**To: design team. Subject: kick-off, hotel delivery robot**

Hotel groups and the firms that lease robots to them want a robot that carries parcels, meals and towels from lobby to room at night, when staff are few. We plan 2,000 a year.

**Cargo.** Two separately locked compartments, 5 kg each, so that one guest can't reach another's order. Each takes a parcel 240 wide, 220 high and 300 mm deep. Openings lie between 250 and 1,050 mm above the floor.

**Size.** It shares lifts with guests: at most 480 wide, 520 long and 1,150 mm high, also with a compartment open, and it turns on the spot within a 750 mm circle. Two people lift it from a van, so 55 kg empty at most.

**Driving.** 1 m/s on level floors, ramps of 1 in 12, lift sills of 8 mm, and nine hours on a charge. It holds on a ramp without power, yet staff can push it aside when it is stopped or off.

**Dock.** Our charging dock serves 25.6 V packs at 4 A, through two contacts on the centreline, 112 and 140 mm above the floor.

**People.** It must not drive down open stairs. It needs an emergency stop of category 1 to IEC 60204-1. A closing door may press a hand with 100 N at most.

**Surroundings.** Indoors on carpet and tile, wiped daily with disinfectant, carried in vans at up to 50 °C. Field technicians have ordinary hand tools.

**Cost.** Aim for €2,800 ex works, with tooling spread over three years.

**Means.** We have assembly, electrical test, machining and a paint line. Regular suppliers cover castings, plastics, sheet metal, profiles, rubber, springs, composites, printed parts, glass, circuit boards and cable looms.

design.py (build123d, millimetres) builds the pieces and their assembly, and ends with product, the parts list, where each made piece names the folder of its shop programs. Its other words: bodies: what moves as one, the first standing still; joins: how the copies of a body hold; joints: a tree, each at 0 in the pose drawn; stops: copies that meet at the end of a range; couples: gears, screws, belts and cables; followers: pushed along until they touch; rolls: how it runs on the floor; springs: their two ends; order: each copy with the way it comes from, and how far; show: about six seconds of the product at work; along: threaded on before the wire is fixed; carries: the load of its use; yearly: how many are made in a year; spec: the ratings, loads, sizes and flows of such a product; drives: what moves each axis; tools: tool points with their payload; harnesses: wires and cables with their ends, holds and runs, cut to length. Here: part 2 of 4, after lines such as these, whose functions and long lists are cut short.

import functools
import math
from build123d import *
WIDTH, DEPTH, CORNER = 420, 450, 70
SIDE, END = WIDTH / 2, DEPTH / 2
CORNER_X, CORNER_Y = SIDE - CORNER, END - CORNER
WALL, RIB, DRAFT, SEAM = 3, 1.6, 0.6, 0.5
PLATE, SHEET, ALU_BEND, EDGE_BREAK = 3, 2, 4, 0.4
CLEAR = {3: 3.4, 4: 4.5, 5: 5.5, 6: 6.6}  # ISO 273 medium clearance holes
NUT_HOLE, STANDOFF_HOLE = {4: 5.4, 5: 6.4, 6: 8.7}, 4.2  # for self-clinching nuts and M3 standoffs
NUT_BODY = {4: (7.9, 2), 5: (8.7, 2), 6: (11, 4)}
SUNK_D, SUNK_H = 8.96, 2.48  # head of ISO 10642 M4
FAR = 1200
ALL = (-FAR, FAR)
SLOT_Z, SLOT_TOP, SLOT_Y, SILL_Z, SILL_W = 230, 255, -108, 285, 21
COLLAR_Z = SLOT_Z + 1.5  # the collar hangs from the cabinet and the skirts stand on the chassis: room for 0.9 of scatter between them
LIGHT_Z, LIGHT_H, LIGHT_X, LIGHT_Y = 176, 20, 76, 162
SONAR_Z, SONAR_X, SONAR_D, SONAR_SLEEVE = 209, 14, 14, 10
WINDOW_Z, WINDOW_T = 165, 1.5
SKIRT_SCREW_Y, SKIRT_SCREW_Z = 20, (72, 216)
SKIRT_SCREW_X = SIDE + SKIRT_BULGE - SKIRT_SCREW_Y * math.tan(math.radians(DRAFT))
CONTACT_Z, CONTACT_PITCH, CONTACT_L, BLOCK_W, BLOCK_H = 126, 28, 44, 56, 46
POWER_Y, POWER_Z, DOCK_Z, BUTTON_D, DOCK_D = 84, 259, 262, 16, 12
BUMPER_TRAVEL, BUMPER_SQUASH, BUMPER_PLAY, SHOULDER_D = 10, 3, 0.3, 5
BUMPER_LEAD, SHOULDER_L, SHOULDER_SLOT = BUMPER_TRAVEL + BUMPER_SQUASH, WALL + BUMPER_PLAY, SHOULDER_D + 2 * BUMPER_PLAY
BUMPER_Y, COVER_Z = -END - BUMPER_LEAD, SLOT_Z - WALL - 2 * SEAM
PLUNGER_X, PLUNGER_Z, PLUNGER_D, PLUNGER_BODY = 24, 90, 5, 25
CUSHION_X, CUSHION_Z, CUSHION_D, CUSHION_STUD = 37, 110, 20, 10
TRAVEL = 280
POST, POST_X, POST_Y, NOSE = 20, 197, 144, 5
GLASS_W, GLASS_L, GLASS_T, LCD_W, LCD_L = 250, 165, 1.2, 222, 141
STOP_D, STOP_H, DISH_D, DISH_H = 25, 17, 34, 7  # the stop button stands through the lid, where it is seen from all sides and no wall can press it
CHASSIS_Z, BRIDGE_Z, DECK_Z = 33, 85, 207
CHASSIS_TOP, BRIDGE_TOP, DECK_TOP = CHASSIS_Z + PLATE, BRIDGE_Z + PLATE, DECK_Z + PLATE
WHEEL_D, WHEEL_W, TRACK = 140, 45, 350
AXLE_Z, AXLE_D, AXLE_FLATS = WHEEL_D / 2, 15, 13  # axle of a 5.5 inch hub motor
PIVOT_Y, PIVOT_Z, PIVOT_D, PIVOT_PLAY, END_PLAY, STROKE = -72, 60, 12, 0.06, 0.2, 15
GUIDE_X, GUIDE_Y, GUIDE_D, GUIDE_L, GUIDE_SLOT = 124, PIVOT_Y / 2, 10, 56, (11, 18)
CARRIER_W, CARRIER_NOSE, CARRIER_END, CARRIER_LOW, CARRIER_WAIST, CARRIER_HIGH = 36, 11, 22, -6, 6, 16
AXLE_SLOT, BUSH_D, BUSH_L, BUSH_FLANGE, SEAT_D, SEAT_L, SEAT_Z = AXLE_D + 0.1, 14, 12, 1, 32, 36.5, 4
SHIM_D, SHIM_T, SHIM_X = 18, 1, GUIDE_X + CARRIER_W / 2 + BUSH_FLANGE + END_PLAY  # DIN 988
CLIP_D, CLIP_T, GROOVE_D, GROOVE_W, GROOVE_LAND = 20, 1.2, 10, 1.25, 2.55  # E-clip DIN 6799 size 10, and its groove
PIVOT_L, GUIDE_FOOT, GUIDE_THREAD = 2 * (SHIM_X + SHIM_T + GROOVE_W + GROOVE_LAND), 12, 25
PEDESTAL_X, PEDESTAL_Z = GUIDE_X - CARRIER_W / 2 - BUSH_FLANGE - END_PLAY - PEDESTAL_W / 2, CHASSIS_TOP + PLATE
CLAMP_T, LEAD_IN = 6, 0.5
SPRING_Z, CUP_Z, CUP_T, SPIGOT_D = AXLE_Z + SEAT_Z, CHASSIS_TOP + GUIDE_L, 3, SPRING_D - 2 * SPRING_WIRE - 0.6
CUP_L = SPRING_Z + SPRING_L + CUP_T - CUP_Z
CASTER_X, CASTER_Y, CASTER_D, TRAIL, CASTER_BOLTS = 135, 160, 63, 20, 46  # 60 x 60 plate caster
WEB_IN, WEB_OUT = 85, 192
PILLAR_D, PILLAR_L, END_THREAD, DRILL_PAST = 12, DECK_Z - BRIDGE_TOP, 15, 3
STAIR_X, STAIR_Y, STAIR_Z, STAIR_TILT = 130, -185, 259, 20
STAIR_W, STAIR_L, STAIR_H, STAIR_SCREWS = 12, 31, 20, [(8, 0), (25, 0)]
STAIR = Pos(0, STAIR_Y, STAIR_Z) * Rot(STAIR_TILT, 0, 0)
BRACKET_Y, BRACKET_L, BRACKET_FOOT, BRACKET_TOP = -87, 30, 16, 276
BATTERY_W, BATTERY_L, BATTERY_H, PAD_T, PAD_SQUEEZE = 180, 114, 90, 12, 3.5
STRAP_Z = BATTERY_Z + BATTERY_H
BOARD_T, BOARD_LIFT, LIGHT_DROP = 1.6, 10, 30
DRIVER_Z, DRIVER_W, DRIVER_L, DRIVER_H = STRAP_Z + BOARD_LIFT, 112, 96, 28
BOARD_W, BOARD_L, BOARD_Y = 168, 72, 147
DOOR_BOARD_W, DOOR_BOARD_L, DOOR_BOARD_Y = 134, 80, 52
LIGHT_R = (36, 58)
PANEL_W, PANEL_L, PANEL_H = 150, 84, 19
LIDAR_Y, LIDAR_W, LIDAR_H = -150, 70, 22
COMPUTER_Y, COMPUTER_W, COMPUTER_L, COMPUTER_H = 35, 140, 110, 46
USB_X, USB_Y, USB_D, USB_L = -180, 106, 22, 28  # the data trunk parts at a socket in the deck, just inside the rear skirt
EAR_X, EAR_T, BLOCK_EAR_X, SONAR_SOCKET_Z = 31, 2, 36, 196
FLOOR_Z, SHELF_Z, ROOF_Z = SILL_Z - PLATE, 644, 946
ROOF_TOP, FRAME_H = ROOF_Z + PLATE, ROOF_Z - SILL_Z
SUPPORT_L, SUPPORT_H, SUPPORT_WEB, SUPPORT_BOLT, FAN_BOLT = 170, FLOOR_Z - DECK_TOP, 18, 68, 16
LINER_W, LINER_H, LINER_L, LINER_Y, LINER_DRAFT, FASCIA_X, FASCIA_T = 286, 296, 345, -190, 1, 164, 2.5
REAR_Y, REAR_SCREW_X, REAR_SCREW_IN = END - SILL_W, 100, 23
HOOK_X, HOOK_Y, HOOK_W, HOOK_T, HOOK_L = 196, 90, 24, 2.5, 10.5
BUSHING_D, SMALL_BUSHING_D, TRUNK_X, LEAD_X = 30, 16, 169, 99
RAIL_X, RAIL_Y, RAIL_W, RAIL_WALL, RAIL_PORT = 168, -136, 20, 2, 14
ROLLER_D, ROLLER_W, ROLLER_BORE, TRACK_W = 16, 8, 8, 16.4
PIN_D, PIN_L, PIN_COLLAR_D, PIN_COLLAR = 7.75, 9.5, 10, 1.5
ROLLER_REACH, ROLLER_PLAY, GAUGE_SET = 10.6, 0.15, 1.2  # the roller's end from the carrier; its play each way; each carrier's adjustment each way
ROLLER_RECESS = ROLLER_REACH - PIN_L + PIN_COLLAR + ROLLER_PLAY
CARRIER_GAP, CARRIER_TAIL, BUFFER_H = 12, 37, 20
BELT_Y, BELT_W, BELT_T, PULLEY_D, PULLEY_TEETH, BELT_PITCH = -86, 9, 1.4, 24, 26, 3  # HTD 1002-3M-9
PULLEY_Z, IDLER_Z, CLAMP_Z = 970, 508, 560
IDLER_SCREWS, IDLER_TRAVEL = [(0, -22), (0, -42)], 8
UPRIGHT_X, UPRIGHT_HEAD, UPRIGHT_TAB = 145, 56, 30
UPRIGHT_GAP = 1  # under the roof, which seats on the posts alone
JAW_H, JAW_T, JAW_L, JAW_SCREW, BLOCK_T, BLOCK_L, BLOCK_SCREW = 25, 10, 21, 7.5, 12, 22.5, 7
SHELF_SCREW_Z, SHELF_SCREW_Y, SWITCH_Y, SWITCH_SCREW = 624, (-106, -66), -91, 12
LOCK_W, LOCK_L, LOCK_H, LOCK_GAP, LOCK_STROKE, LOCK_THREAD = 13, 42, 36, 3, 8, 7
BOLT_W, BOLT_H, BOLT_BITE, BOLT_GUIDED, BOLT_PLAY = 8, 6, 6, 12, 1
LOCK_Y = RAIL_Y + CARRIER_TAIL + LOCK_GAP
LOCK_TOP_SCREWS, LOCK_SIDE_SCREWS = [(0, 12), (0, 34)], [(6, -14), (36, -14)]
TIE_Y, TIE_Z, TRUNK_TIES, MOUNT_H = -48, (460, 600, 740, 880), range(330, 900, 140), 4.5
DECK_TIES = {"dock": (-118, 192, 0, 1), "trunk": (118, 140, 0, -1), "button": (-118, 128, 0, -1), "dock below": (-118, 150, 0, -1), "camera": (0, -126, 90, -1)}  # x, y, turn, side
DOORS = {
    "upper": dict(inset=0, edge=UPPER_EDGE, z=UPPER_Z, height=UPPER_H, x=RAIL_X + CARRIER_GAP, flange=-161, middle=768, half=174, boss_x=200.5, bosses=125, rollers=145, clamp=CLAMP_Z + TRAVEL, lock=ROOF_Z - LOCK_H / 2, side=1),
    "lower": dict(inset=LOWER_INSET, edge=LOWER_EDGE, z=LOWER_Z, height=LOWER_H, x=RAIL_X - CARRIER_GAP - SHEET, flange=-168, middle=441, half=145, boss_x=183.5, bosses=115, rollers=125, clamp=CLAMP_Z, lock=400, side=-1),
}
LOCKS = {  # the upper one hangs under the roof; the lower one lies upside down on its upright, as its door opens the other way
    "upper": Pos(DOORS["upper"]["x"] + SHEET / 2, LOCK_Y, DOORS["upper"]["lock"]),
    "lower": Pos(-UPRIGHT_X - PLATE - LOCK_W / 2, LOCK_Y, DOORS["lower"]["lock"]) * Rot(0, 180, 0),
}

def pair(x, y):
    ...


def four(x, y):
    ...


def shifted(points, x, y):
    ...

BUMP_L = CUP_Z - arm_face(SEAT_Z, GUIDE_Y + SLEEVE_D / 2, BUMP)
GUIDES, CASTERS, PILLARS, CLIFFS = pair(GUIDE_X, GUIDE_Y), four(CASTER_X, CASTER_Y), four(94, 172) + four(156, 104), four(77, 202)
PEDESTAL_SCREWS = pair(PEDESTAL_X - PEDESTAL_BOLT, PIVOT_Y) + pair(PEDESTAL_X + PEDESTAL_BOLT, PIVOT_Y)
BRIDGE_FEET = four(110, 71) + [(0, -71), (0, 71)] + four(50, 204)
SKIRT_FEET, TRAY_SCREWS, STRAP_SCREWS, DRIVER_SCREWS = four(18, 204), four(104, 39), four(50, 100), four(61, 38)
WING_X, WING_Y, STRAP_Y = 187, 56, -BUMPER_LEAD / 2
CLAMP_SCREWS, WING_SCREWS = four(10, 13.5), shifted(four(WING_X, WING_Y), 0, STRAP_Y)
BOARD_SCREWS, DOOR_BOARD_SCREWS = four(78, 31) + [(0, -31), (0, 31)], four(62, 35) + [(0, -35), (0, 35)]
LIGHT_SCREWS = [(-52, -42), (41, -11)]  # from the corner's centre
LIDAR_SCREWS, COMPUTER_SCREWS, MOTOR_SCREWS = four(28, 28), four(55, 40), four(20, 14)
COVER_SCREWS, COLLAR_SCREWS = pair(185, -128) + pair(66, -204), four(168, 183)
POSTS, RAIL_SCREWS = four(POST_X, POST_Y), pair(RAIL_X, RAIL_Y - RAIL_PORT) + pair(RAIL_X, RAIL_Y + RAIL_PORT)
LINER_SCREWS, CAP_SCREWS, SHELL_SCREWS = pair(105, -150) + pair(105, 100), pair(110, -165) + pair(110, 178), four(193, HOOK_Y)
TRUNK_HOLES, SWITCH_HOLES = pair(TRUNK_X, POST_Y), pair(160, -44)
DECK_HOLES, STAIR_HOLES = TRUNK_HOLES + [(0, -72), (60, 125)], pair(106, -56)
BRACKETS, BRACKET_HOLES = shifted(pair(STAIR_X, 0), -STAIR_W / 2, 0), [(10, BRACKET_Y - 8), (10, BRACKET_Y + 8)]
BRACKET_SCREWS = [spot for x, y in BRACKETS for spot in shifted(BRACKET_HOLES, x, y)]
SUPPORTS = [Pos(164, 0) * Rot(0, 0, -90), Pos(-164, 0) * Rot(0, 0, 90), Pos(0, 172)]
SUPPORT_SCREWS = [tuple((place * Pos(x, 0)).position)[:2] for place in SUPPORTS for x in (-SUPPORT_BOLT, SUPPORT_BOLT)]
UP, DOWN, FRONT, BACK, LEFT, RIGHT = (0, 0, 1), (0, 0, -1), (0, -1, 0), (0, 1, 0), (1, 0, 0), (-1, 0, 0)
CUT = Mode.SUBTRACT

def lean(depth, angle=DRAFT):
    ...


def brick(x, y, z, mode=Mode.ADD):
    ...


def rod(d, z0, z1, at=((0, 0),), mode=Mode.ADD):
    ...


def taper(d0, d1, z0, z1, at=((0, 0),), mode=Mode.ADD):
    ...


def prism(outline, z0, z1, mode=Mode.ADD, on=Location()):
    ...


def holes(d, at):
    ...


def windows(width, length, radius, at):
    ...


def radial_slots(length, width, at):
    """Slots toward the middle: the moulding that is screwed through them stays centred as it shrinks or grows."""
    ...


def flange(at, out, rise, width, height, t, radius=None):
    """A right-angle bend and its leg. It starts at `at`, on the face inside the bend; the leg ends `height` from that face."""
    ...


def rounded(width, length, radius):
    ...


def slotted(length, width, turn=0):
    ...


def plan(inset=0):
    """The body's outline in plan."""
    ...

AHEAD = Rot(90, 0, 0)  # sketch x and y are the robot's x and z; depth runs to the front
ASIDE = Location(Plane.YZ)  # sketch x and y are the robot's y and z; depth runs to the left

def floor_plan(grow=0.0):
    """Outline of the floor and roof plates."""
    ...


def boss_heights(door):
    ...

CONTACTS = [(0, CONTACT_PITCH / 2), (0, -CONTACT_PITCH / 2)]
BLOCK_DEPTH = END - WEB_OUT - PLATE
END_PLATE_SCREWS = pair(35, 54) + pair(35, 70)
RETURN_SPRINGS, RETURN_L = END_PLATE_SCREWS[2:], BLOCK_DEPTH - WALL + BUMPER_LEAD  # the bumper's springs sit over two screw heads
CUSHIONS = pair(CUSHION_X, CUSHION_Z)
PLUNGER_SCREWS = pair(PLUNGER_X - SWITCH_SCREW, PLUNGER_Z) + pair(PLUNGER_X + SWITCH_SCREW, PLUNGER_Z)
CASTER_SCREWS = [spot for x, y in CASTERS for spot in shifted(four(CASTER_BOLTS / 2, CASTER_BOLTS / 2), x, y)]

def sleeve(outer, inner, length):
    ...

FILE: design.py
def make_battery_tray():
    """Hangs by four ears under the chassis plate's window."""
    x, y = BATTERY_W / 2 + SEAM - SHEET, BATTERY_L / 2 + SEAM - SHEET
    ear_x, ear_y = TRAY_SCREWS[2]
    with BuildPart() as tray:
        with BuildSketch():
            Rectangle(2 * x, 2 * y)
            with Locations((0, ear_y), (0, -ear_y)):
                RectangleRounded(2 * ear_x + 18, 28, 5)
            holes(CLEAR[5], TRAY_SCREWS)
        extrude(amount=SHEET)
        for s in (1, -1):
            flange((s * x, 0, SHEET), (s, 0, 0), UP, 44, 28, SHEET)
            flange((0, s * y, SHEET), (0, s, 0), UP, 2 * x - 12, 28, SHEET)
    return tray.part


def make_battery_strap():
    """Holds the pack down and carries the wheel driver; the wheel leads are tied to its ears."""
    y, sole, width = BATTERY_L / 2 + SEAM - SHEET, BRIDGE_TOP - STRAP_Z, 138
    with BuildPart() as strap:
        with BuildSketch():
            Rectangle(width, 2 * y)
            RectangleRounded(2 * LEAD_X + 8, 24, 3)
            windows(3, 7, 1, pair(LEAD_X - 5.5, 0))
            holes(STANDOFF_HOLE, DRIVER_SCREWS)
        extrude(amount=SHEET)
        for s in (1, -1):
            flange((0, s * y, 0), (0, s, 0), DOWN, width, -sole - 2 * SHEET, SHEET)
            flange((0, s * (y + 2 * SHEET), sole + 2 * SHEET), DOWN, (0, s, 0), width, 48, SHEET)
        rod(CLEAR[4], sole, sole + SHEET, STRAP_SCREWS, CUT)
    return strap.part


LIGHT_POSTS = [spot for u, v in LIGHT_SCREWS for spot in four(CORNER_X + u, CORNER_Y - v)]


def make_deck():
    with BuildPart() as deck:
        with BuildSketch():
            add(plan(9))
            windows(104, 2 * (END - WEB_OUT + 2), 4, [(0, END), (0, -END)])
            holes(CLEAR[6], SUPPORT_SCREWS)
            holes(CLEAR[5], PILLARS)
            holes(NUT_HOLE[4], WING_SCREWS)
            holes(CLEAR[4], shifted(COMPUTER_SCREWS, 0, COMPUTER_Y))
            holes(3.9, COVER_SCREWS)
            holes(CLEAR[3], shifted(LIDAR_SCREWS, 0, LIDAR_Y) + LIGHT_POSTS + BRACKET_SCREWS)
            holes(BUSHING_D, DECK_HOLES)
            holes(SMALL_BUSHING_D, STAIR_HOLES)
            holes(USB_D + 0.3, [(USB_X, USB_Y)])
        extrude(amount=PLATE)
    return deck.part


def make_stair_bracket():
    """Stands on the deck behind the lidar slot, and holds a stair sensor above the lidar's plane; x = 0 is the sensor's seat."""
    front, back, bend, chin = BRACKET_Y - BRACKET_L / 2, BRACKET_Y + BRACKET_L / 2, DECK_TOP + 2 * SHEET, SLOT_TOP + 1
    with BuildPart() as bracket:
        with BuildSketch(Plane.YZ) as blank:
            Polygon((back, bend), (back, BRACKET_TOP), (STAIR_Y, BRACKET_TOP), (STAIR_Y, chin), (front, chin), (front, bend), align=None)
            fillet(blank.vertices().filter_by_position(Axis.Y, chin, BRACKET_TOP), 2)
            holes(3, [tuple((STAIR * Pos(0, y, z)).position)[1:] for y, z in STAIR_SCREWS])
            windows(7, 3, 1, [(BRACKET_Y, BRACKET_TOP - 9.5)])
        extrude(amount=-SHEET)
        flange((0, BRACKET_Y, bend), DOWN, LEFT, BRACKET_L, BRACKET_FOOT, SHEET)
        rod(3, DECK_TOP, bend, BRACKET_HOLES, CUT)
    return bracket.part


STRAP_NUT, WING_W = SKIRT_SCREW_Y + BUMPER_LEAD / 2, 40
STRAP_HALF = STRAP_NUT + 7
STRAP_X = SKIRT_SCREW_X - WALL - NUT_BODY[4][1]  # the skirt bears on the nuts


def make_skirt_strap():
    """Hangs from the deck outside the wheel and takes both skirts' side screws; x = 0 is its outer face, z = 0 the deck."""
    low, high = (z - DECK_Z for z in SKIRT_SCREW_Z)
    bend = -2 * PLATE
    side = [(STRAP_HALF, low - 10), (WING_Y + WING_W / 2, -20), (WING_Y + WING_W / 2, bend), (STRAP_HALF, bend), (STRAP_HALF, high + 10)]
    with BuildPart() as strap:
        with BuildSketch(Plane.YZ) as blank:
            Polygon(*side, *[(-y, z) for y, z in reversed(side)], align=None)
            corners = blank.vertices().group_by(Axis.Y)
            fillet(corners[0] + corners[-1], 4)
            holes(NUT_HOLE[4], pair(STRAP_NUT, low) + pair(STRAP_NUT, high))
        extrude(amount=-PLATE)
        for y in (WING_Y, -WING_Y):
            flange((-PLATE, y, bend), UP, RIGHT, WING_W, 30, PLATE)
        rod(CLEAR[4], -PLATE, 0, shifted(WING_SCREWS[::2], -STRAP_X, -STRAP_Y), CUT)
    return strap.part


def make_cabinet_support():
    """A channel between deck and floor; its origin lies midway between its four screws."""
    bend = SUPPORT_H / 2 - 2 * PLATE
    with BuildPart() as support:
        with BuildSketch(Plane.XZ.offset(SUPPORT_WEB)):
            Rectangle(SUPPORT_L, 2 * bend)
            holes(36, [(0, 0)])
            holes(3, four(FAN_BOLT, FAN_BOLT))
        extrude(amount=-PLATE)
        for s in (1, -1):
            flange((0, PLATE - SUPPORT_WEB, s * bend), (0, 0, s), BACK, SUPPORT_L, 26, PLATE)
        rod(NUT_HOLE[6], *ALL, pair(SUPPORT_BOLT, 0), CUT)
    return support.part


def bare_board(width, length, screws):
    with BuildPart() as board:
        with BuildSketch():
            RectangleRounded(width, length, 3)
            holes(3.2, screws)
        extrude(amount=BOARD_T)
    return board.part


def make_power_board():
    return bare_board(BOARD_W, BOARD_L, BOARD_SCREWS)


def make_control_board():
    return bare_board(BOARD_W, BOARD_L, BOARD_SCREWS)


def make_door_board():
    return bare_board(DOOR_BOARD_W, DOOR_BOARD_L, DOOR_BOARD_SCREWS)


def make_light_board():
    inner, outer = LIGHT_R
    with BuildPart() as board:
        with BuildSketch() as blank:
            SlotCenterPoint((-CORNER_X, 0), (0, 0), 2 * outer)
            SlotCenterPoint((-CORNER_X, 0), (0, 0), 2 * inner, mode=CUT)
            with Locations((LIGHT_X - CORNER_X + 2, -4)):
                Rectangle(WIDTH, CORNER, align=(Align.MIN, Align.MAX), mode=Mode.INTERSECT)
            holes(3.2, LIGHT_SCREWS)
        extrude(amount=BOARD_T)
    return board.part


# ---------------------------------------------------------------- cabinet frame and door gear


def cabinet_plate():
    """What floor and roof share: outline, room for the rear flange, and the holes of posts, rails and trunks."""
    with BuildSketch() as blank:
        add(floor_plan())
        with Locations((0, REAR_Y - PLATE - ALU_BEND)):
            Rectangle(2 * REAR_SCREW_X + 40, 20, align=(Align.CENTER, Align.MIN), mode=CUT)
        holes(CLEAR[5], POSTS + RAIL_SCREWS)
        holes(BUSHING_D, TRUNK_HOLES)
    return blank.sketch


def rear_flange(z, way):
    flange((0, REAR_Y - PLATE - ALU_BEND, z), BACK, (0, 0, way), 2 * REAR_SCREW_X + 30, REAR_SCREW_IN + 11, PLATE, ALU_BEND)
    with Locations(AHEAD):
        rod(NUT_HOLE[4], -REAR_Y, PLATE - REAR_Y, pair(REAR_SCREW_X, z + way * REAR_SCREW_IN), CUT)


def make_floor_plate():
    with BuildPart() as floor:
        with BuildSketch():
            add(cabinet_plate())
            holes(CLEAR[6], SUPPORT_SCREWS)
            holes(NUT_HOLE[4], LINER_SCREWS)
            radial_slots(6.5, 4.2, COLLAR_SCREWS)
            windows(HOOK_T + 0.6, HOOK_W + 2, 0.5, four(HOOK_X + HOOK_T / 2, HOOK_Y))
            windows(PLATE + 0.3, UPRIGHT_TAB + 1, 0.5, pair(UPRIGHT_X + PLATE / 2, BELT_Y))
        extrude(amount=PLATE)
        rear_flange(PLATE, 1)
    return floor.part


def make_roof_plate():
    with BuildPart() as roof:
        with BuildSketch():
            add(cabinet_plate())
            radial_slots(CLEAR[4] + 2, CLEAR[4], CAP_SCREWS)
            holes(CLEAR[3], shifted(LOCK_TOP_SCREWS, LOCKS["upper"].position.X, LOCK_Y))
            holes(NUT_HOLE[4], SHELL_SCREWS)
            holes(STANDOFF_HOLE, shifted(DOOR_BOARD_SCREWS, 0, DOOR_BOARD_Y))
            holes(SMALL_BUSHING_D, SWITCH_HOLES)
            windows(PLATE + 0.3, UPRIGHT_HEAD + 1, 0.5, pair(UPRIGHT_X + PLATE / 2, BELT_Y))
            windows(BELT_W + 8, PULLEY_D + 12, 3, pair(RAIL_X, BELT_Y))
        extrude(amount=PLATE)
        rear_flange(0, -1)
    return roof.part


def make_shelf():
    """Carries the upper bay; its apron closes the front between the bays."""
    bend, back, screw = 2 * SHEET, POST_Y - POST / 2, SHELF_SCREW_Z - SHELF_Z
    half, middle, length = UPRIGHT_X - bend, (LINER_Y + back) / 2, back - LINER_Y - 2 * bend
    with BuildPart() as shelf:
        with BuildSketch(Pos(0, middle)):
            RectangleRounded(2 * half, length, 2)
        extrude(amount=SHEET)
        rod(NUT_HOLE[4], 0, SHEET, LINER_SCREWS, CUT)
        for s in (1, -1):
            flange((s * half, middle, 0), (s, 0, 0), DOWN, length - 8, 30, SHEET)
        with Locations(ASIDE):
            rod(NUT_HOLE[4], *ALL, [(y, screw) for y in SHELF_SCREW_Y], CUT)
        for y, s, wing, drop in ((LINER_Y, -1, FASCIA_X, 61), (back, 1, POST_X + 8, 40)):
            flange((0, y - s * bend, 0), (0, s, 0), DOWN, 2 * half - 8, drop, SHEET)
            prism(rounded(2 * wing, drop - 8, 3), -SHEET / 2, SHEET / 2, on=Pos(0, y - s * SHEET / 2, -drop / 2 - 4) * AHEAD)
        with Locations(AHEAD):
            rod(CLEAR[4], -back, SHEET - back, pair(POST_X, screw), CUT)
    return shelf.part


def post_section():
    """20 x 20 with two 6 mm T-slots, and a nose that shows between the panels."""
    half = POST / 2
    with BuildSketch() as section:
        Polygon((-half, -half), (half + WALL, -half), (half + WALL, NOSE - half), (half, NOSE - half), (half, half), (-half, half), align=None)
        with PolarLocations(0, 4):
            Polygon((-2.9, 4.2), (2.9, 4.2), (5.5, 6.8), (5.5, 8.2), (-5.5, 8.2), (-5.5, 6.8), align=None, mode=CUT)
        with Locations((0, half), (-half, 0)):
            Rectangle(6.2, 6.2, mode=CUT)
        fillet(section.vertices(), 0.4)
        holes(4.2, [(0, 0)])
    return section.sketch


RAIL_PORTS = [(0, RAIL_PORT), (0, -RAIL_PORT)]


def rail_section():
    """Two roller tracks back to back, between two screw ports."""
    with BuildSketch() as section:
        RectangleRounded(RAIL_W, TRACK_W + 2 * RAIL_WALL, 0.6)
        SlotCenterToCenter(2 * RAIL_PORT, 9, rotation=90)
        windows(RAIL_W - RAIL_WALL, TRACK_W, 0.4, pair(RAIL_W / 2, 0))
        holes(4.2, RAIL_PORTS)
    return section.sketch


def extrusion(section, ports):
    with BuildPart() as bar:
        prism(section, -FRAME_H / 2, FRAME_H / 2)
        for s in (1, -1):
            rod(5, s * FRAME_H / 2, s * (FRAME_H / 2 - END_THREAD), ports, CUT)
    return bar.part


DRIVER_WAY_X, DRIVER_WAY_D = DOORS["upper"]["boss_x"] - POST_X, 6.5


def make_corner_post():
    with BuildPart() as post:
        add(extrusion(post_section(), [(0, 0)]))
        with Locations(AHEAD):  # each screw of the upper door passes this hole as the door slides
            rod(DRIVER_WAY_D, *ALL, [(DRIVER_WAY_X, 0)], CUT)
    return post.part


def make_door_rail():
    return extrusion(rail_section(), RAIL_PORTS)


def make_drive_upright():
    """Carries one door's motor, idler and limit switches, the shelf, and the lower door's lock; x from the belt's middle, y above the floor."""
    edge = TIE_Y - BELT_Y + 4
    with BuildPart() as upright:
        with BuildSketch():
            with Locations((edge, SILL_Z)):
                Rectangle(76, FRAME_H - UPRIGHT_GAP, align=(Align.MAX, Align.MIN))
            with Locations((0, FLOOR_Z)):
                RectangleRounded(UPRIGHT_TAB, 20, 1.5, align=(Align.CENTER, Align.MIN))
            with Locations((0, PULLEY_Z + 21)):
                RectangleRounded(UPRIGHT_HEAD, 70, 5, align=(Align.CENTER, Align.MAX))
            holes(15, [(0, PULLEY_Z)])
            holes(CLEAR[4], shifted(MOTOR_SCREWS, 0, PULLEY_Z) + [(y - BELT_Y, SHELF_SCREW_Z) for y in SHELF_SCREW_Y])
            holes(3, [(SWITCH_Y - BELT_Y, CLAMP_Z + up + s * SWITCH_SCREW) for up in (0, TRAVEL) for s in (1, -1)])
            holes(3, [(LOCK_Y + y - BELT_Y, DOORS["lower"]["lock"] - z) for y, z in LOCK_SIDE_SCREWS])
            holes(NUT_HOLE[4], shifted(IDLER_SCREWS, 0, IDLER_Z))
            with Locations((0, IDLER_Z)):  # room for the head of the idler's screw
                SlotCenterToCenter(IDLER_TRAVEL, 11, rotation=90, mode=CUT)
            windows(36, 70, 10, [(0, 338)])
            windows(36, 150, 10, [(0, 728)])
            windows(3, 7, 1, [(edge - 9.5, z) for z in TIE_Z])
        extrude(amount=PLATE)
    return upright.part


def make_idler_plate():
    """Slides on the upright to set the belt's tension; its screws are reached from the side."""
    with BuildPart() as plate:
        with BuildSketch():
            with Locations((0, 10)):
                RectangleRounded(20, 64, 4, align=(Align.CENTER, Align.MAX))
            holes(CLEAR[5], [(0, 0)])
            with Locations(*IDLER_SCREWS):
                SlotCenterToCenter(IDLER_TRAVEL, CLEAR[4], rotation=90, mode=CUT)
        extrude(amount=PLATE)
    return plate.part


BLOCK_Y = BELT_Y - PULLEY_D / 2 - BELT_T - BLOCK_T / 2


def door_carrier(door):
    """An angle, alike at both ends, so that it serves either side; y = 0 is the rail's middle."""
    face, reach, clamp = door["flange"] - RAIL_Y, door["boss_x"] - door["x"], door["clamp"] - door["middle"]
    with BuildPart() as carrier:
        with BuildSketch(Plane.YZ) as blank:
            with Locations((CARRIER_TAIL, 0)):
                Rectangle(CARRIER_TAIL - face - 2 * SHEET, 2 * door["half"], align=(Align.MAX, Align.CENTER))
            fillet(blank.vertices().group_by(Axis.X)[-1], 5)
            holes(CLEAR[4], [(0, s * door["rollers"]) for s in (1, -1)])
            holes(CLEAR[4], [(BLOCK_Y - RAIL_Y, s * clamp + k * BLOCK_SCREW) for s in (1, -1) for k in (1, -1)])
            windows(2 * (BOLT_BITE + BOLT_PLAY), BOLT_H + 2 * BOLT_PLAY, 0.5, [(CARRIER_TAIL, s * (door["lock"] - door["middle"])) for s in (1, -1)])  # the bolt's notch
        extrude(amount=SHEET)
        flange((SHEET, face + 2 * SHEET, 0), FRONT, LEFT, 2 * door["half"], reach + 5 - SHEET, SHEET)
        for z in boss_heights(door):  # slots set the rollers' gauge to the rails
            prism(Pos(reach, z - door["middle"]) * slotted(CLEAR[3] + 2 * GAUGE_SET, CLEAR[3]), *ALL, CUT, AHEAD)
    return carrier.part


def make_upper_door_carrier():
    return door_carrier(DOORS["upper"])


def make_lower_door_carrier():
    return door_carrier(DOORS["lower"])


def make_roller_pin():
    with BuildPart() as pin:
        rod(PIN_D, 0, PIN_L)
        chamfer(pin.edges().sort_by(Axis.Z)[-1], LEAD_IN)
        rod(PIN_COLLAR_D, 0, PIN_COLLAR)
        rod(4, 0, PIN_L, mode=CUT)
    return pin.part


def make_door_roller():
    """Its hub runs against the carrier, and the pin's head in its recess keeps it on."""
    with BuildPart() as roller:
        rod(ROLLER_D, 0, ROLLER_W)
        chamfer(roller.edges().group_by(Axis.Z)[0], LEAD_IN)
        rod(ROLLER_BORE + 4, 0, ROLLER_REACH - ROLLER_PLAY)
        rod(ROLLER_BORE, 0, ROLLER_REACH, mode=CUT)
        rod(PIN_COLLAR_D + 0.6, 0, ROLLER_RECESS, mode=CUT)
    return roller.part


def make_belt_block():
    """Screwed to a door's carrier; x = 0 is the belt's middle."""
    with BuildPart() as block:
        brick((CARRIER_GAP - BLOCK_L, CARRIER_GAP), (-BLOCK_T / 2, BLOCK_T / 2), (-JAW_H / 2, JAW_H / 2))
        with Locations(ASIDE):
            rod(4, *ALL, [(0, BLOCK_SCREW), (0, -BLOCK_SCREW)], CUT)
        with Locations(AHEAD):
            rod(3, *ALL, pair(JAW_SCREW, 0), CUT)
    return block.part


def make_belt_jaw():
    """Squeezes the belt against the block, and is the limit switches' target."""
    with BuildPart() as jaw:
        Box(JAW_L, JAW_T, JAW_H)
        with Locations(AHEAD):
            rod(CLEAR[3], *ALL, pair(JAW_SCREW, 0), CUT)
    return jaw.part


# ---------------------------------------------------------------- bought units

# Hub motor: z runs outward along the axle from the middle of the tyre.
HUB_RIM, HUB_BORE, HUB_HALF, BEARING_D, BEARING_W = 114, 106, 21, 28, 7
HUB_SHOULDER, HUB_END = GUIDE_X + CARRIER_W / 2 + 2 - TRACK / 2, LEAD_X - TRACK / 2


def make_hub_axle():
    with BuildPart() as axle:
        rod(AXLE_D, HUB_END + 5, HUB_HALF - 3)
        for s in (1, -1):
            brick((s * AXLE_FLATS / 2, s * AXLE_D), ALL, (HUB_END, HUB_SHOULDER), CUT)
        rod(7, HUB_END, 0, mode=CUT)
        brick((-6, 6), (-6, 12), (HUB_END - 5, HUB_END + 5))  # sealed elbow of the leads
    return axle.part


def make_hub_stator():
    with BuildPart() as stator:
        with BuildSketch():
            Circle(49.5)
            with PolarLocations(43, 24):
                Rectangle(16, 3, mode=CUT)
            Circle(28, mode=CUT)
        extrude(amount=10, both=True)
        rod(94, -15, 15)  # windings
        rod(60, *ALL, mode=CUT)
        rod(62, -2, 2)
        rod(22, -11, 11)
        rod(AXLE_D, *ALL, mode=CUT)
    return stator.part


def make_hub_encoder():
    return sleeve(48, 22, BOARD_T)


def make_hub_brake():
    """Coil, springs and armature; it holds the disc whenever the coil is dead."""
    with BuildPart() as brake:
        rod(58, 2, 13.8)
        rod(22, 2, 14, mode=CUT)
        rod(BEARING_D + 9, 10.5, 14, mode=CUT)
    return brake.part


def make_hub_brake_disc():
    with BuildPart() as disc:
        rod(58, 14, 16)
        rod(BEARING_D + 8, 14, 16, mode=CUT)
    return disc.part


def make_hub_bearing():
    return sleeve(BEARING_D, AXLE_D + 0.04, BEARING_W)


def make_hub_magnets():
    return sleeve(HUB_BORE, 100, 20)


def make_hub_rotor():
    with BuildPart() as rotor:
        rod(HUB_RIM, -17, HUB_HALF)
        fillet(rotor.edges().sort_by(Axis.Z)[-1], 2)
        rod(HUB_BORE, -17, 16, mode=CUT)
        rod(BEARING_D + 8, 11, 16)
        rod(BEARING_D, 11, 11 + BEARING_W, mode=CUT)
        rod(22, 11, HUB_HALF - 2, mode=CUT)
    return rotor.part


def make_hub_cover():
    with BuildPart() as cover:
        rod(HUB_RIM, -HUB_HALF, -17)
        rod(BEARING_D + 8, -HUB_HALF, -11)
        rod(BEARING_D, -11 - BEARING_W, -11, mode=CUT)
        rod(AXLE_D + 1, *ALL, mode=CUT)
        with PolarLocations(52, 6):
            rod(6, -HUB_HALF, 1 - HUB_HALF, mode=CUT)
    return cover.part


def make_tyre():
    with BuildPart() as tyre:
        with BuildSketch(Plane.XZ) as section:
            with Locations((WHEEL_D / 2, 0)):
                Rectangle((WHEEL_D - HUB_RIM) / 2, WHEEL_W, align=(Align.MAX, Align.CENTER))
            fillet(section.vertices().group_by(Axis.X)[-1], 7)
            windows(4, 2, 0.5, [(WHEEL_D / 2, z) for z in (-12, -4, 4, 12)])
        revolve(axis=Axis.Z)
    return tyre.part


CASTER_AXLE = CASTER_D / 2 - BRIDGE_Z


def make_caster_plate():
    with BuildPart() as plate:
        prism(rounded(60, 60, 6), -PLATE, 0)
        rod(CLEAR[6], -PLATE, 0, four(CASTER_BOLTS / 2, CASTER_BOLTS / 2), CUT)
        rod(42, -8, 0)
        rod(12, -14, 0)
        rod(22, -17, -13.1)
    return plate.part


def make_caster_fork():
    with BuildPart() as fork:
        with BuildSketch(Plane.YZ.offset(13), Plane.YZ.offset(-16)):
            Polygon((-14, -12), (TRAIL - 7, CASTER_AXLE - 5), (TRAIL + 8, CASTER_AXLE), (16, -12), align=None)
            with Locations((TRAIL, CASTER_AXLE)):
                Circle(9)
        extrude(amount=PLATE)
        rod(48, -13.05, -8.05)
        rod(12.1, -14, 0, mode=CUT)
        with Locations(ASIDE):
            rod(8, -17, 17, [(TRAIL, CASTER_AXLE)])
    return fork.part


def make_caster_wheel():
    with BuildPart() as wheel:
        rod(CASTER_D, -12, 12)
        fillet(wheel.edges().filter_by(GeomType.CIRCLE), 5)
        rod(20, -12.9, 12.9)
        rod(8.1, *ALL, mode=CUT)
    return wheel.part


def make_battery():
    with BuildPart() as pack:
        Box(BATTERY_W, BATTERY_L, BATTERY_H, align=(Align.CENTER, Align.CENTER, Align.MIN))
        fillet(pack.edges(), 4)
    return pack.part


def pad(width, length, height, radius=1):
    with BuildPart() as block:
        prism(rounded(width, length, radius), 0, height)
    return block.part


def make_wheel_driver():
    with BuildPart() as driver:
        prism(rounded(DRIVER_W + 22, DRIVER_L, 4), 0, EAR_T)
        rod(CLEAR[3], 0, EAR_T, DRIVER_SCREWS, CUT)
        prism(rounded(DRIVER_W, DRIVER_L, 2), 0, DRIVER_H)
        with Locations((22, 0, DRIVER_H)), GridLocations(7, 0, 9, 1):
            Box(4, FAR, 8, mode=CUT)
    return driver.part

def make_computer():
    with BuildPart() as computer:
        prism(rounded(COMPUTER_W, COMPUTER_L, 5), 0, COMPUTER_H)
        with Locations((0, 0, COMPUTER_H)), GridLocations(8, 0, 16, 1):
            Box(5, FAR, 20, mode=CUT)
        rod(4, 0, 8, COMPUTER_SCREWS, CUT)
    return computer.part


def make_fan():
    with BuildPart() as fan:
        with BuildSketch():
            RectangleRounded(40, 40, 3)
            Circle(18.5, mode=CUT)
            Circle(9)
            with PolarLocations(13.5, 7):
                Rectangle(12, 1.5, rotation=20)
            holes(CLEAR[3], four(FAN_BOLT, FAN_BOLT))
        extrude(amount=10)
    return fan.part


def make_lidar_base():
    with BuildPart() as base:
        prism(rounded(LIDAR_W, LIDAR_W, 8), 0, 12)
        rod(62, 0, LIDAR_H)
        rod(12, 0, LIDAR_H + 8)
        rod(3, 0, 7, LIDAR_SCREWS, CUT)
    return base.part


def make_lidar_head():
    with BuildPart() as head:
        taper(60, 56, 0.1, 21)
        fillet(head.edges().sort_by(Axis.Z)[-1], 3)
        rod(12.1, 0, 8.1, mode=CUT)
        with Locations(AHEAD):
            rod(10, 24, 40, pair(8, 10), CUT)
    return head.part


def ears():
    with BuildSketch() as outline:
        RectangleRounded(2 * EAR_X + 10, 12, 3)
        holes(CLEAR[3], pair(EAR_X, 0))
    return outline.sketch


def make_sonar():
    with BuildPart() as sonar:
        prism(ears(), 0, EAR_T)
        prism(rounded(50, 30, 3), 0, 16, on=Pos(0, -5))
        rod(SONAR_D, 0, BLOCK_DEPTH - SEAM, pair(SONAR_X, 0))
    return sonar.part


def make_depth_camera():
    with BuildPart() as camera:
        prism(ears(), 0, EAR_T)
        prism(rounded(50, 40, 5), 0, 26)
        rod(11, 0, 28, pair(11, 7) + [(0, -11)])
    return camera.part


def make_stair_sensor():
    """It looks along -y from its origin."""
    with BuildPart() as sensor:
        prism(rounded(STAIR_W, STAIR_H, 1), -STAIR_L, 0, on=AHEAD)
        with Locations(AHEAD):
            rod(7, -0.5, 0, [(0, 4), (0, -4)], CUT)
        with Locations(ASIDE):
            rod(CLEAR[3], *ALL, STAIR_SCREWS, CUT)
    return sensor.part


def make_bumper_switch():
    with BuildPart() as switch:
        prism(rounded(2 * SWITCH_SCREW + 8, 14, 2), 0, EAR_T)
        prism(rounded(16, 14, 1), 0, PLUNGER_BODY)
        rod(CLEAR[3], 0, EAR_T, pair(SWITCH_SCREW, 0), CUT)
        rod(PLUNGER_D + 0.1, 1.5, PLUNGER_BODY, mode=CUT)
    return switch.part


def make_bumper_plunger():
    with BuildPart() as plunger:
        rod(PLUNGER_D, 15.5, RETURN_L)
        fillet(plunger.edges().sort_by(Axis.Z)[-1], 1)
    return plunger.part


def make_bumper_buffer():
    with BuildPart() as buffer:
        rod(CUSHION_D, 0, RETURN_L - BUMPER_TRAVEL)
        fillet(buffer.edges().sort_by(Axis.Z)[-1], 2)
        rod(6, -CUSHION_STUD, 0)
    return buffer.part


def make_guide_bush():
    with BuildPart() as bush:
        rod(BUSH_D, BUSH_FLANGE - BUSH_L, 0)
        rod(BUSH_D + 6, 0, BUSH_FLANGE)
        rod(PIVOT_D, *ALL, mode=CUT)
    return bush.part


def make_touch_panel():
    """The display and its controller, behind the cover glass."""
    with BuildPart() as panel:
        prism(rounded(LCD_W, LCD_L, 1), -6, 0)
        prism(rounded(PANEL_W, PANEL_L, 4), -PANEL_H, -6)
    return panel.part


def make_face_camera():
    with BuildPart() as camera:
        prism(rounded(26, 20, 2), -WALL - 7, -WALL)
        rod(10, -WALL, -0.3)
    return camera.part


def make_speaker():
    with BuildPart() as speaker:
        rod(34, -5, 0)
        rod(20, -12, 0)
        taper(10, 28, -3, 0, mode=CUT)
    return speaker.part


def panel_unit(d, head_d, head_h, length):
    """A threaded barrel behind a head; the panel's face is z = 0."""
    with BuildPart() as unit:
        rod(head_d, 0, head_h)
        fillet(unit.edges().sort_by(Axis.Z)[-1], head_h / 3)
        rod(d, -length, 0)
    return unit.part


def make_stop_button():
    with BuildPart() as button:
        rod(STOP_D, 9, STOP_H)
        fillet(button.edges().sort_by(Axis.Z)[-1], 4)
        rod(19, 0, 4)
        rod(BUTTON_D, -20, 9)
    return button.part


def panel_nut(d):
    with BuildPart() as nut:
        with BuildSketch():
            RegularPolygon((d + 3) / 2, 6, major_radius=False)
            Circle(d / 2, mode=CUT)
        extrude(amount=3)
    return nut.part


MOTOR_TAIL, MOTOR_AXIS = 100, -15.5


def make_door_motor():
    """Worm gearmotor: z = 0 is its mounting face, and the motor lies along +y."""
    with BuildPart() as motor:
        prism(rounded(40, 58, 4), -28, 0, on=Pos(0, 3))
        rod(14.8, 0, 2)
        with Locations(Rot(-90, 0, 0)):
            rod(30, 30, MOTOR_TAIL, [(0, -MOTOR_AXIS)])
        rod(8.06, -20, 2, mode=CUT)
        rod(4, -8, 0, [(v, u) for u, v in MOTOR_SCREWS], CUT)
    return motor.part


def shaft_section(play=0.0):
    """An 8 mm shaft with a flat."""
    with BuildSketch() as section:
        Circle(4 + play)
        with Locations((0, 3 + play)):
            Rectangle(10, 5, align=(Align.CENTER, Align.MIN), mode=CUT)
    return section.sketch


def make_door_motor_shaft():
    with BuildPart() as shaft:
        rod(8, -19.9, 28)
        brick(ALL, (3, 5), (2.5, 28), CUT)
    return shaft.part


def flanged_wheel():
    rod(PULLEY_D, -5, 5)
    for s in (1, -1):
        rod(PULLEY_D + 5, 5 * s, 6 * s)


SET_SCREW_Z = -11


def make_door_pulley():
    with BuildPart() as pulley:
        flanged_wheel()
        with PolarLocations(PULLEY_D / 2 - 0.3, PULLEY_TEETH):
            Cylinder(0.9, 10, mode=CUT)
        rod(18, -17, -6)
        taper(24, 14, 6, 8)  # disc spring and setting nut
        with BuildSketch(Plane.XY.offset(8)):
            RegularPolygon(7, 6, major_radius=False)
        extrude(amount=3)
        prism(shaft_section(0.01), -17, 6, CUT)
        with Locations(AHEAD):
            rod(4, -10, 0, [(0, SET_SCREW_Z)], CUT)
    return pulley.part


def make_idler_wheel():
    with BuildPart() as wheel:
        flanged_wheel()
        rod(8.06, *ALL, mode=CUT)
    return wheel.part


IDLER_FOOT = UPRIGHT_X + 2 * PLATE - RAIL_X


def make_idler_axle():
    with BuildPart() as axle:
        with BuildSketch(Plane.XY.offset(IDLER_FOOT)):
            RegularPolygon(6.5, 6, major_radius=False)
        extrude(amount=-IDLER_FOOT - 6.1)
        rod(8, -7, 7)
        rod(12, 6.1, 8)
        rod(5, IDLER_FOOT, IDLER_FOOT + 10, mode=CUT)
    return axle.part


def make_door_belt():
    with BuildPart() as belt:
        with BuildSketch(Plane.YZ):
            SlotCenterToCenter(PULLEY_Z - IDLER_Z, PULLEY_D + 2 * BELT_T, rotation=90)
            SlotCenterToCenter(PULLEY_Z - IDLER_Z, PULLEY_D, rotation=90, mode=CUT)
        extrude(amount=BELT_W / 2, both=True)
    return belt.part


def make_limit_switch():
    with BuildPart() as switch:
        prism(rounded(2 * SWITCH_SCREW + 8, 10, 2), 0, 3)
        prism(rounded(16, 10, 1), 0, 8)  # senses the steel jaw across 1.5 mm
        rod(CLEAR[3], 0, 3, pair(SWITCH_SCREW, 0), CUT)
    return switch.part


def make_door_lock():
    """Coil and spring lie in its case; the bolt stands out along -y."""
    with BuildPart() as lock:
        prism(rounded(LOCK_W, LOCK_H, 1), -LOCK_L, 0, on=AHEAD)
        prism(rounded(BOLT_W + 0.2, BOLT_H + 0.2, 0.1), -BOLT_GUIDED - LOCK_STROKE, 0, CUT, AHEAD)
        with Locations(AHEAD):
            rod(4.2, *ALL, mode=CUT)
        with Locations(ASIDE):
            rod(CLEAR[3], *ALL, LOCK_SIDE_SCREWS, CUT)
        rod(3, LOCK_H / 2 - LOCK_THREAD, LOCK_H / 2, LOCK_TOP_SCREWS, CUT)
    return lock.part


def make_lock_bolt():
    """A closing door passes its bevel. With the rear shell off, a hand draws it by the knob on its tail."""
    tip, half = -LOCK_GAP - BOLT_BITE, BOLT_H / 2
    with BuildPart() as bolt:
        with BuildSketch(Plane.YZ):
            Polygon((tip, half), (tip, half - 1), (tip + BOLT_H - 1, -half), (BOLT_GUIDED, -half), (BOLT_GUIDED, half), align=None)
        extrude(amount=BOLT_W / 2, both=True)
        with Locations(Rot(-90, 0, 0)):
            rod(4, BOLT_GUIDED, LOCK_L + 12)
            rod(8, LOCK_L, LOCK_L + 1.5)
            rod(11, LOCK_L + 10, LOCK_L + 12)
    return bolt.part


def cable_bushing(d):
    with BuildPart() as bushing:
        rod(d, -PLATE - 2, 0)
        rod(d + 3, 0, 1.5)
        rod(d - 3, *ALL, mode=CUT)
    return bushing.part


def make_tie_mount():
    """The bundle lies along x on its bridge."""
    with BuildPart() as mount:
        prism(rounded(18, 18, 2), 0, 1.2)
        brick((-5, 5), (-3, 3), (0, MOUNT_H))
        brick((-3, 3), (-3, 3), (1.2, 3), CUT)
    return mount.part


# ---------------------------------------------------------------- standard parts


def socket_screw(d, length, head_d, head_h, key, dome):
    with BuildPart() as screw:
        rod(head_d, 0, head_h)
        fillet(screw.edges().sort_by(Axis.Z)[-1], dome)
        rod(d, -length, 0)
        chamfer(screw.edges().sort_by(Axis.Z)[0], 0.12 * d)
        with BuildSketch(Plane.XY.offset(head_h)):
            RegularPolygon(key / 2, 6, major_radius=False)
        extrude(amount=-0.55 * head_h, mode=CUT)
    return screw.part


def button_screw(d, length):
    head_d, key = {3: (5.7, 2), 4: (7.6, 2.5), 5: (9.5, 3), 6: (10.5, 4)}[d]  # ISO 7380
    return socket_screw(d, length, head_d, 0.55 * d, key, 0.45 * d)


def make_shoulder_screw():
    """z = 0 is the shoulder's seat."""
    with BuildPart() as screw:
        rod(4, -5, 0)
        chamfer(screw.edges().sort_by(Axis.Z)[0], 0.4)
        rod(SHOULDER_D, 0, SHOULDER_L)
        rod(2 * SHOULDER_D, SHOULDER_L, SHOULDER_L + 1.5)
        fillet(screw.edges().sort_by(Axis.Z)[-1], 1)
        with BuildSketch(Plane.XY.offset(SHOULDER_L + 1.5)):
            RegularPolygon(1.25, 6, major_radius=False)
        extrude(amount=-2, mode=CUT)
    return screw.part


def tapping_screw(d, length):
    with BuildPart() as screw:
        rod(1.9 * d, 0, 0.83 * d)
        fillet(screw.edges().sort_by(Axis.Z)[-1], 0.33 * d)
        rod(d, 0.8 * d - length, 0)
        taper(0.2 * d, d, -length, 0.8 * d - length)
        with Locations(Pos(0, 0, 0.83 * d), Pos(0, 0, 0.83 * d) * Rot(0, 0, 90)):
            Box(d, 0.22 * d, d, mode=CUT)
    return screw.part


def make_set_screw():
    with BuildPart() as screw:
        rod(4, -6, 0)
        with BuildSketch():
            RegularPolygon(1, 6, major_radius=False)
        extrude(amount=-2.5, mode=CUT)
    return screw.part


def press_nut(d):
    body, height = NUT_BODY[d]
    with BuildPart() as nut:
        rod(body, 0, height)
        rod(NUT_HOLE[d], -0.9, 0)
        rod(d, *ALL, mode=CUT)
    return nut.part


def make_sunk_screw():
    with BuildPart() as screw:
        taper(4, SUNK_D, -SUNK_H, 0)
        rod(4, -8, -SUNK_H)
        chamfer(screw.edges().sort_by(Axis.Z)[0], 0.4)
        with BuildSketch():
            RegularPolygon(1.25, 6, major_radius=False)
        extrude(amount=-1.5, mode=CUT)
    return screw.part


def make_pivot_clip():
    with BuildPart() as clip:
        rod(CLIP_D, 0, CLIP_T)
        rod(GROOVE_D, 0, CLIP_T, mode=CUT)
        brick((0, CLIP_D), (-4.3, 4.3), ALL, CUT)
    return clip.part


def make_spacer():
    with BuildPart() as spacer:
        with BuildSketch():
            RegularPolygon(2.75, 6, major_radius=False)
            Circle(1.5, mode=CUT)
        extrude(amount=LIGHT_DROP)
    return spacer.part


def make_insert():
    with BuildPart() as insert:
        rod(5, -8, 0)
        rod(4, -8, 0, mode=CUT)
    return insert.part


def make_magnet():
    with BuildPart() as magnet:
        rod(6, 0, 3)
        chamfer(magnet.edges().filter_by(GeomType.CIRCLE), 0.15)
    return magnet.part


def make_slot_nut():
    """For a 6 mm T-slot; z = 0 is the post's face."""
    with BuildPart() as nut:
        brick((-2.8, 2.8), (-8, 8), (-4.4, -0.5))
        brick((-4.2, 4.2), (-8, 8), (-3, -1.8))
        rod(4, *ALL, mode=CUT)
    return nut.part


# ---------------------------------------------------------------- places, in the order of assembly

PLACES, JOINS = {}, []
BODIES = {"frame": ["Chassis plate-1"]}
SIDES = {"left": 1, "right": -1}
ENDS = {"front": -1, "rear": 1}


def facing(point, way):
    return Location(Plane(tuple(point), z_dir=way))


def put(piece, places, way=UP, body=None, join=None, travel=30):
    """One step of the assembly: copies of a piece, the way they come from, and what they are joined to."""
    known = PLACES.setdefault(piece, [])
    names = [f"{piece}-{len(known) + k + 1}" for k in range(len(places))]
    known += places
    if body:
        BODIES.setdefault(body, []).extend(names)
    if join:
        JOINS.extend([name, *join] for name in names)
    return {"put": names, "from": list(way), "travel": travel}


def fix(piece, points, way, body=None, join=None, travel=22):
    """Fasteners whose heads look along `way`."""
    return put(piece, [facing(point, way) for point in points], way, body, join, travel)


def standoffs(length, points, way, plate):
    back = tuple(-v for v in way)
    return put(f"Standoff M3x{length}", [facing(point, way) for point in points], back, join=(plate, "press"), travel=length + 5)


def nuts(d, points, way, plate):
    return fix(f"Press nut M{d}", points, way, join=(plate, "press"), travel=12)


def unit(*steps):
    """The parts of one bought unit go in together."""
    return {**steps[0], "put": [name for step in steps for name in step["put"]]}


def group(name, steps, way, travel):
    return [{"group": name, "steps": steps}, {"put": ["@" + name], "from": list(way), "travel": travel}]


def level(points, z):
    return [(x, y, z) for x, y in points]


def on(place, points, z=0):
    return [tuple((place * Pos(x, y, z)).position) for x, y in points]


def turned(end):
    """Turns what is drawn for the front to that end."""
    return Rot(0, 0, 90 + 90 * end)


def outward(s):
    """Turns z to that side."""
    return Rot(0, 90 * s, 0)


def end_face(end):
    return turned(end) * AHEAD * Pos(0, 0, WEB_OUT + PLATE)


def bridge_steps(name, e):
    mine = lambda points: [(x, y) for x, y in points if y * e > 0]
    steps = [put("Caster bridge", [Pos(0, e * CASTER_Y, BRIDGE_Z) * turned(-e)])]
    bridge = steps[0]["put"][0]
    steps += [
        standoffs(BOARD_LIFT, level(shifted(BOARD_SCREWS, 0, e * BOARD_Y), BRIDGE_Z), UP, bridge),
        nuts(6, level(mine(CASTER_SCREWS), BRIDGE_TOP), UP, bridge),
        nuts(5, level(mine(BRIDGE_FEET), CHASSIS_TOP + PLATE), UP, bridge),
        nuts(4, level(mine(STRAP_SCREWS), BRIDGE_Z), DOWN, bridge),
        nuts(4, on(end_face(e), END_PLATE_SCREWS, -2 * PLATE), (0, -e, 0), bridge)]
    if name == "rear":
        steps.append(nuts(4, level(mine(SKIRT_FEET), CHASSIS_TOP + PLATE), UP, bridge))
    for side, s in SIDES.items():
        top = Pos(s * CASTER_X, e * CASTER_Y, BRIDGE_Z)
        steps.append(unit(
            put("Caster plate", [top], DOWN, travel=60),
            put("Caster fork", [top], body=f"{name} {side} fork"),
            put("Caster wheel", [top * Pos(0, TRAIL, CASTER_AXLE) * outward(s)], body=f"{name} {side} caster")))
    steps.append(fix("Screw M6x10", level(mine(CASTER_SCREWS), BRIDGE_Z - PLATE), DOWN, travel=90))
    return group(f"{name} bridge", steps, UP, 60) + [fix("Screw M5x8", level(mine(BRIDGE_FEET), CHASSIS_Z), DOWN)]


def wheel_steps(side, s):
    carrier, wheel = f"{side} carrier", f"{side} wheel"
    middle, hub = Pos(s * GUIDE_X, 0, AXLE_Z), Pos(s * TRACK / 2, 0, AXLE_Z) * outward(s)
    steps = [put("Wheel carrier", [middle], body=carrier)]
    for k in (1, -1):
        steps.append(fix("Guide bush", [(s * GUIDE_X + k * CARRIER_W / 2, PIVOT_Y, PIVOT_Z)], (k, 0, 0), carrier, (steps[0]["put"][0], "press")))
    steps += [
        unit(
            put("Hub axle", [hub], DOWN, carrier),
            put("Hub stator", [hub], body=carrier),
            put("Hub brake", [hub], body=carrier),
            put("Hub encoder", [hub * Pos(0, 0, -9)], body=carrier),
            put("Hub bearing", [hub * Pos(0, 0, z) for z in (11, -11 - BEARING_W)], body=wheel),
            put("Hub magnets", [hub * Pos(0, 0, -10)], body=wheel),
            *[put(part, [hub], body=wheel) for part in ("Hub brake disc", "Hub rotor", "Hub cover", "Tyre")]),
        put("Axle clamp", [middle * Pos(0, 0, -AXLE_FLATS / 2 - CLAMP_T)], DOWN, carrier),
        fix("Screw M6x20", on(middle, CLAMP_SCREWS, -AXLE_FLATS / 2 - CLAMP_T), DOWN, carrier)]  # 2 N m each: the clamp bears on the axle's flat alone
    shim = Pos(s * SHIM_X, PIVOT_Y, PIVOT_Z) * outward(s) * Rot(0, 0, 90 - 90 * s)
    return group(f"{side} drive", steps, (s, 0, 0), 80) + [
        {"put": put("Pivot shim", [shim])["put"], "path": [[6 * s, 0, 0], [0, 0, 40]]},
        put("Pivot clip", [shim * Pos(0, 0, SHIM_T)], travel=40)]


def pivot_steps():
    steps = [put("Pivot shaft", [Pos(-PIVOT_L / 2, PIVOT_Y, PIVOT_Z) * outward(1)])]
    steps += [put("Pivot block", [Pos(s * PEDESTAL_X, PIVOT_Y, PEDESTAL_Z)], (s, 0, 0), travel=75) for s in SIDES.values()]
    steps.append(fix("Set screw", level(pair(PEDESTAL_X, PIVOT_Y), PIVOT_Z + (PIVOT_D - PIVOT_PLAY) / 2 + 6), UP))
    return group("pivot", steps, UP, 70) + [fix("Screw M5x14", level(PEDESTAL_SCREWS, CHASSIS_Z), DOWN)]


def spring_steps():
    at = lambda z: [Pos(spot) for spot in level(GUIDES, z)]
    return [
        put("Guide post", at(CHASSIS_TOP), travel=60),
        fix("Screw M6x12", level(GUIDES, CHASSIS_Z), DOWN),
        put("Bump stop", at(CUP_Z - BUMP_L)),
        put("Suspension spring", at(SPRING_Z)),
        put("Spring cup", [place * Rot(180, 0, 0) for place in at(CUP_Z + CUP_L)], travel=45),
        fix("Cap screw M6x60", level(GUIDES, CUP_Z + CUP_L), UP, travel=65)]


def end_steps(name, e):
    face, way = end_face(e), (0, e, 0)
    steps = [
        put("End plate", [face * Pos(0, 0, -PLATE)], way),
        fix("Screw M4x8", on(face, END_PLATE_SCREWS), way),
        put("Sonar", [face * Pos(0, SONAR_Z)], way)]
    if name == "front":
        steps += [put("Depth camera", [face * Pos(0, WINDOW_Z)], way), fix("Bumper buffer", on(face, CUSHIONS), way)]
        for side, s in SIDES.items():
            switch = face * Pos(s * PLUNGER_X, PLUNGER_Z)
            steps.append(unit(put("Bumper switch", [switch], way), put("Bumper plunger", [switch], body=f"{side} plunger")))
    else:
        steps += [put("Contact block", [face * Pos(0, CONTACT_Z)], way),
                  put("Charging contact", [face * Pos(x, CONTACT_Z + z, BLOCK_DEPTH) for x, z in CONTACTS], way, join=("Contact block-1", "glue"))]
    second = pair(EAR_X, WINDOW_Z) + PLUNGER_SCREWS if name == "front" else pair(BLOCK_EAR_X, CONTACT_Z)
    return steps + [fix("Screw M3x6", on(face, pair(EAR_X, SONAR_Z) + second, EAR_T), way)]


def board_steps(piece, y, plate_z, screws):
    place = Pos(0, y, plate_z + BOARD_LIFT)
    return [put(piece, [place]), fix("Screw M3x6", on(place, screws, BOARD_T), UP)]


def bushings(piece, points, z, plate):
    return fix(piece, level(points, z), UP, join=(plate, "press"))


LIGHT_BOARD_Z = DECK_Z - LIGHT_DROP - BOARD_T
LIGHT_CORNERS = [turned(e) * Pos(0, 0, LIGHT_BOARD_Z + BOARD_T / 2) * Rot(0, flip, 0) * Pos(CORNER_X, -CORNER_Y, -BOARD_T / 2) for e in ENDS.values() for flip in (0, 180)]
FAN = SUPPORTS[2] * Pos(0, -SUPPORT_WEB, DECK_TOP + SUPPORT_H / 2) * AHEAD


def deck_mount(x, y, turn, side):
    return Pos(x, y, DECK_TOP if side > 0 else DECK_Z) * Rot(90 - 90 * side, 0, turn)


def strap_steps(side, s):
    strap = put("Skirt strap", [Pos(s * STRAP_X, STRAP_Y, DECK_Z) * Rot(0, 0, 90 - 90 * s)])
    spots = [(s * STRAP_X, STRAP_Y + e * STRAP_NUT, z) for e in ENDS.values() for z in SKIRT_SCREW_Z]
    return group(f"{side} strap", [strap, nuts(4, spots, (s, 0, 0), strap["put"][0])], DOWN, 40)


def support_steps(k, place):
    steps = [put("Cabinet support", [Pos(0, 0, DECK_TOP + SUPPORT_H / 2) * place])]
    for z, way in ((DECK_TOP + PLATE, UP), (FLOOR_Z - PLATE, DOWN)):
        steps.append(nuts(6, on(place, pair(SUPPORT_BOLT, 0), z), way, f"Cabinet support-{k}"))
    return group(f"support {k}", steps, UP, 30)


def stair_steps(side, spot):
    sensor = Pos(SIDES[side] * STAIR_X, 0) * STAIR
    return group(f"{side} stair sensor", [
        put("Stair bracket", [Pos(spot)]),
        put("Stair sensor", [sensor], LEFT),
        fix("Screw M3x16", on(sensor * ASIDE, STAIR_SCREWS, STAIR_W / 2), LEFT),
    ], UP, 50)


def deck_steps():
    return group("deck", [
        put("Deck", [Pos(0, 0, DECK_Z)]),
        nuts(4, level(WING_SCREWS, DECK_TOP), UP, "Deck-1"),
        fix("Spacer", level(LIGHT_POSTS, DECK_Z), DOWN),
        fix("Screw M3x8", level(LIGHT_POSTS, DECK_TOP), UP),
        bushings("Cable bushing", DECK_HOLES, DECK_TOP, "Deck-1"),
        bushings("Small bushing", STAIR_HOLES, DECK_TOP, "Deck-1"),
        fix("Data socket", [(USB_X, USB_Y, DECK_Z)], DOWN, travel=USB_L + 5),
        fix("Nut M22", [(USB_X, USB_Y, DECK_TOP)], UP, travel=USB_L),
        *[step for side, s in SIDES.items() for step in strap_steps(side, s)],
        fix("Screw M4x8", level(WING_SCREWS, DECK_Z - PLATE), DOWN),
        put("Deck pillar", [Pos(x, y, BRIDGE_TOP) for x, y in PILLARS], DOWN),
        fix("Screw M5x16", level(PILLARS, DECK_TOP), UP),
        *[step for k, place in enumerate(SUPPORTS, 1) for step in support_steps(k, place)],
        fix("Screw M6x10", level(SUPPORT_SCREWS, DECK_Z), DOWN),
        *[put("Tie mount", [deck_mount(*spot)], (0, 0, spot[-1]), join=("Deck-1", "glue")) for spot in DECK_TIES.values()],
        put("Fan", [FAN], FRONT),
        fix("Screw M3x16", on(FAN, four(FAN_BOLT, FAN_BOLT), 10), FRONT),
        put("Computer", [Pos(0, COMPUTER_Y, DECK_TOP)]),
        fix("Screw M4x8", level(shifted(COMPUTER_SCREWS, 0, COMPUTER_Y), DECK_Z), DOWN),
        unit(put("Lidar base", [Pos(0, LIDAR_Y, DECK_TOP)]), put("Lidar head", [Pos(0, LIDAR_Y, DECK_TOP + LIDAR_H)], body="lidar head")),
        fix("Screw M3x8", level(shifted(LIDAR_SCREWS, 0, LIDAR_Y), DECK_Z), DOWN),
        put("Base cover", [Pos(0, 0, COVER_Z)], travel=50),
        fix("Tapping screw 3.5x13", level(COVER_SCREWS, DECK_Z), DOWN),
        *[step for side, spot in zip(SIDES, BRACKETS) for step in stair_steps(side, spot)],
        fix("Screw M3x6", level(BRACKET_SCREWS, DECK_Z), DOWN),
        put("Light board", LIGHT_CORNERS, DOWN),
        fix("Screw M3x6", level(LIGHT_POSTS, LIGHT_BOARD_Z), DOWN),
    ], UP, 170) + [fix("Screw M5x16", level(PILLARS, BRIDGE_Z), DOWN)]


def frame_steps():
    middle = SILL_Z + FRAME_H / 2
    steps = [
        put("Floor plate", [Pos(0, 0, FLOOR_Z)]),
        nuts(4, level(LINER_SCREWS, FLOOR_Z), DOWN, "Floor plate-1"),
        nuts(4, level(pair(REAR_SCREW_X, REAR_Y - PLATE), SILL_Z + REAR_SCREW_IN), FRONT, "Floor plate-1"),
        bushings("Cable bushing", TRUNK_HOLES, SILL_Z, "Floor plate-1"),
        put("Collar", [Pos(0, 0, SILL_Z)], DOWN),
        fix("Tapping screw 3.5x13", level(COLLAR_SCREWS, SILL_Z), UP)]
    for piece, nut, turn, x, z, reach in (("Power button", "Nut M16", -90, -POWER_Y, POWER_Z, SIDE), ("Dock receiver", "Nut M12", 180, 0, DOCK_Z, END)):
        face = Rot(0, 0, turn) * Pos(x, lean(z - COLLAR_Z) - reach, z) * Rot(90 - DRAFT, 0, 0)
        steps += [put(piece, [face], Plane(face).z_dir), put(nut, [face * Pos(0, 0, -WALL - 3)], -Plane(face).z_dir)]
    steps += [
        put("Corner post", [Pos(x, y, middle) * Rot(180 * (y > 0), 180 * (x < 0), 0) for x, y in POSTS]),
        put("Door rail", [Pos(x, y, middle) for x, y in pair(RAIL_X, RAIL_Y)]),
        fix("Screw M5x16", level(POSTS + RAIL_SCREWS, FLOOR_Z), DOWN)]
    for s, post in ((1, "Corner post-3"), (-1, "Corner post-4")):
        steps.append(put("Tie mount", [Pos(s * (POST_X - POST / 2), POST_Y, z) * outward(-s) for z in TRUNK_TIES], (-s, 0, 0), join=(post, "glue")))
    return group("frame", steps, UP, 70) + [fix("Screw M6x10", level(SUPPORT_SCREWS, SILL_Z), UP)]


def liner_steps(z):
    return [
        put("Bay liner", [Pos(0, LINER_Y, z) * Rot(-LINER_DRAFT, 0, 0)], FRONT, travel=400),
        fix("Screw M4x10", level(LINER_SCREWS[2:], z + WALL), UP),
        put("Bay lip", [Pos(0, LINER_Y, z + WALL)], FRONT, travel=60),
        fix("Screw M4x12", level(LINER_SCREWS[:2], z + WALL + SHEET), UP, travel=45)]
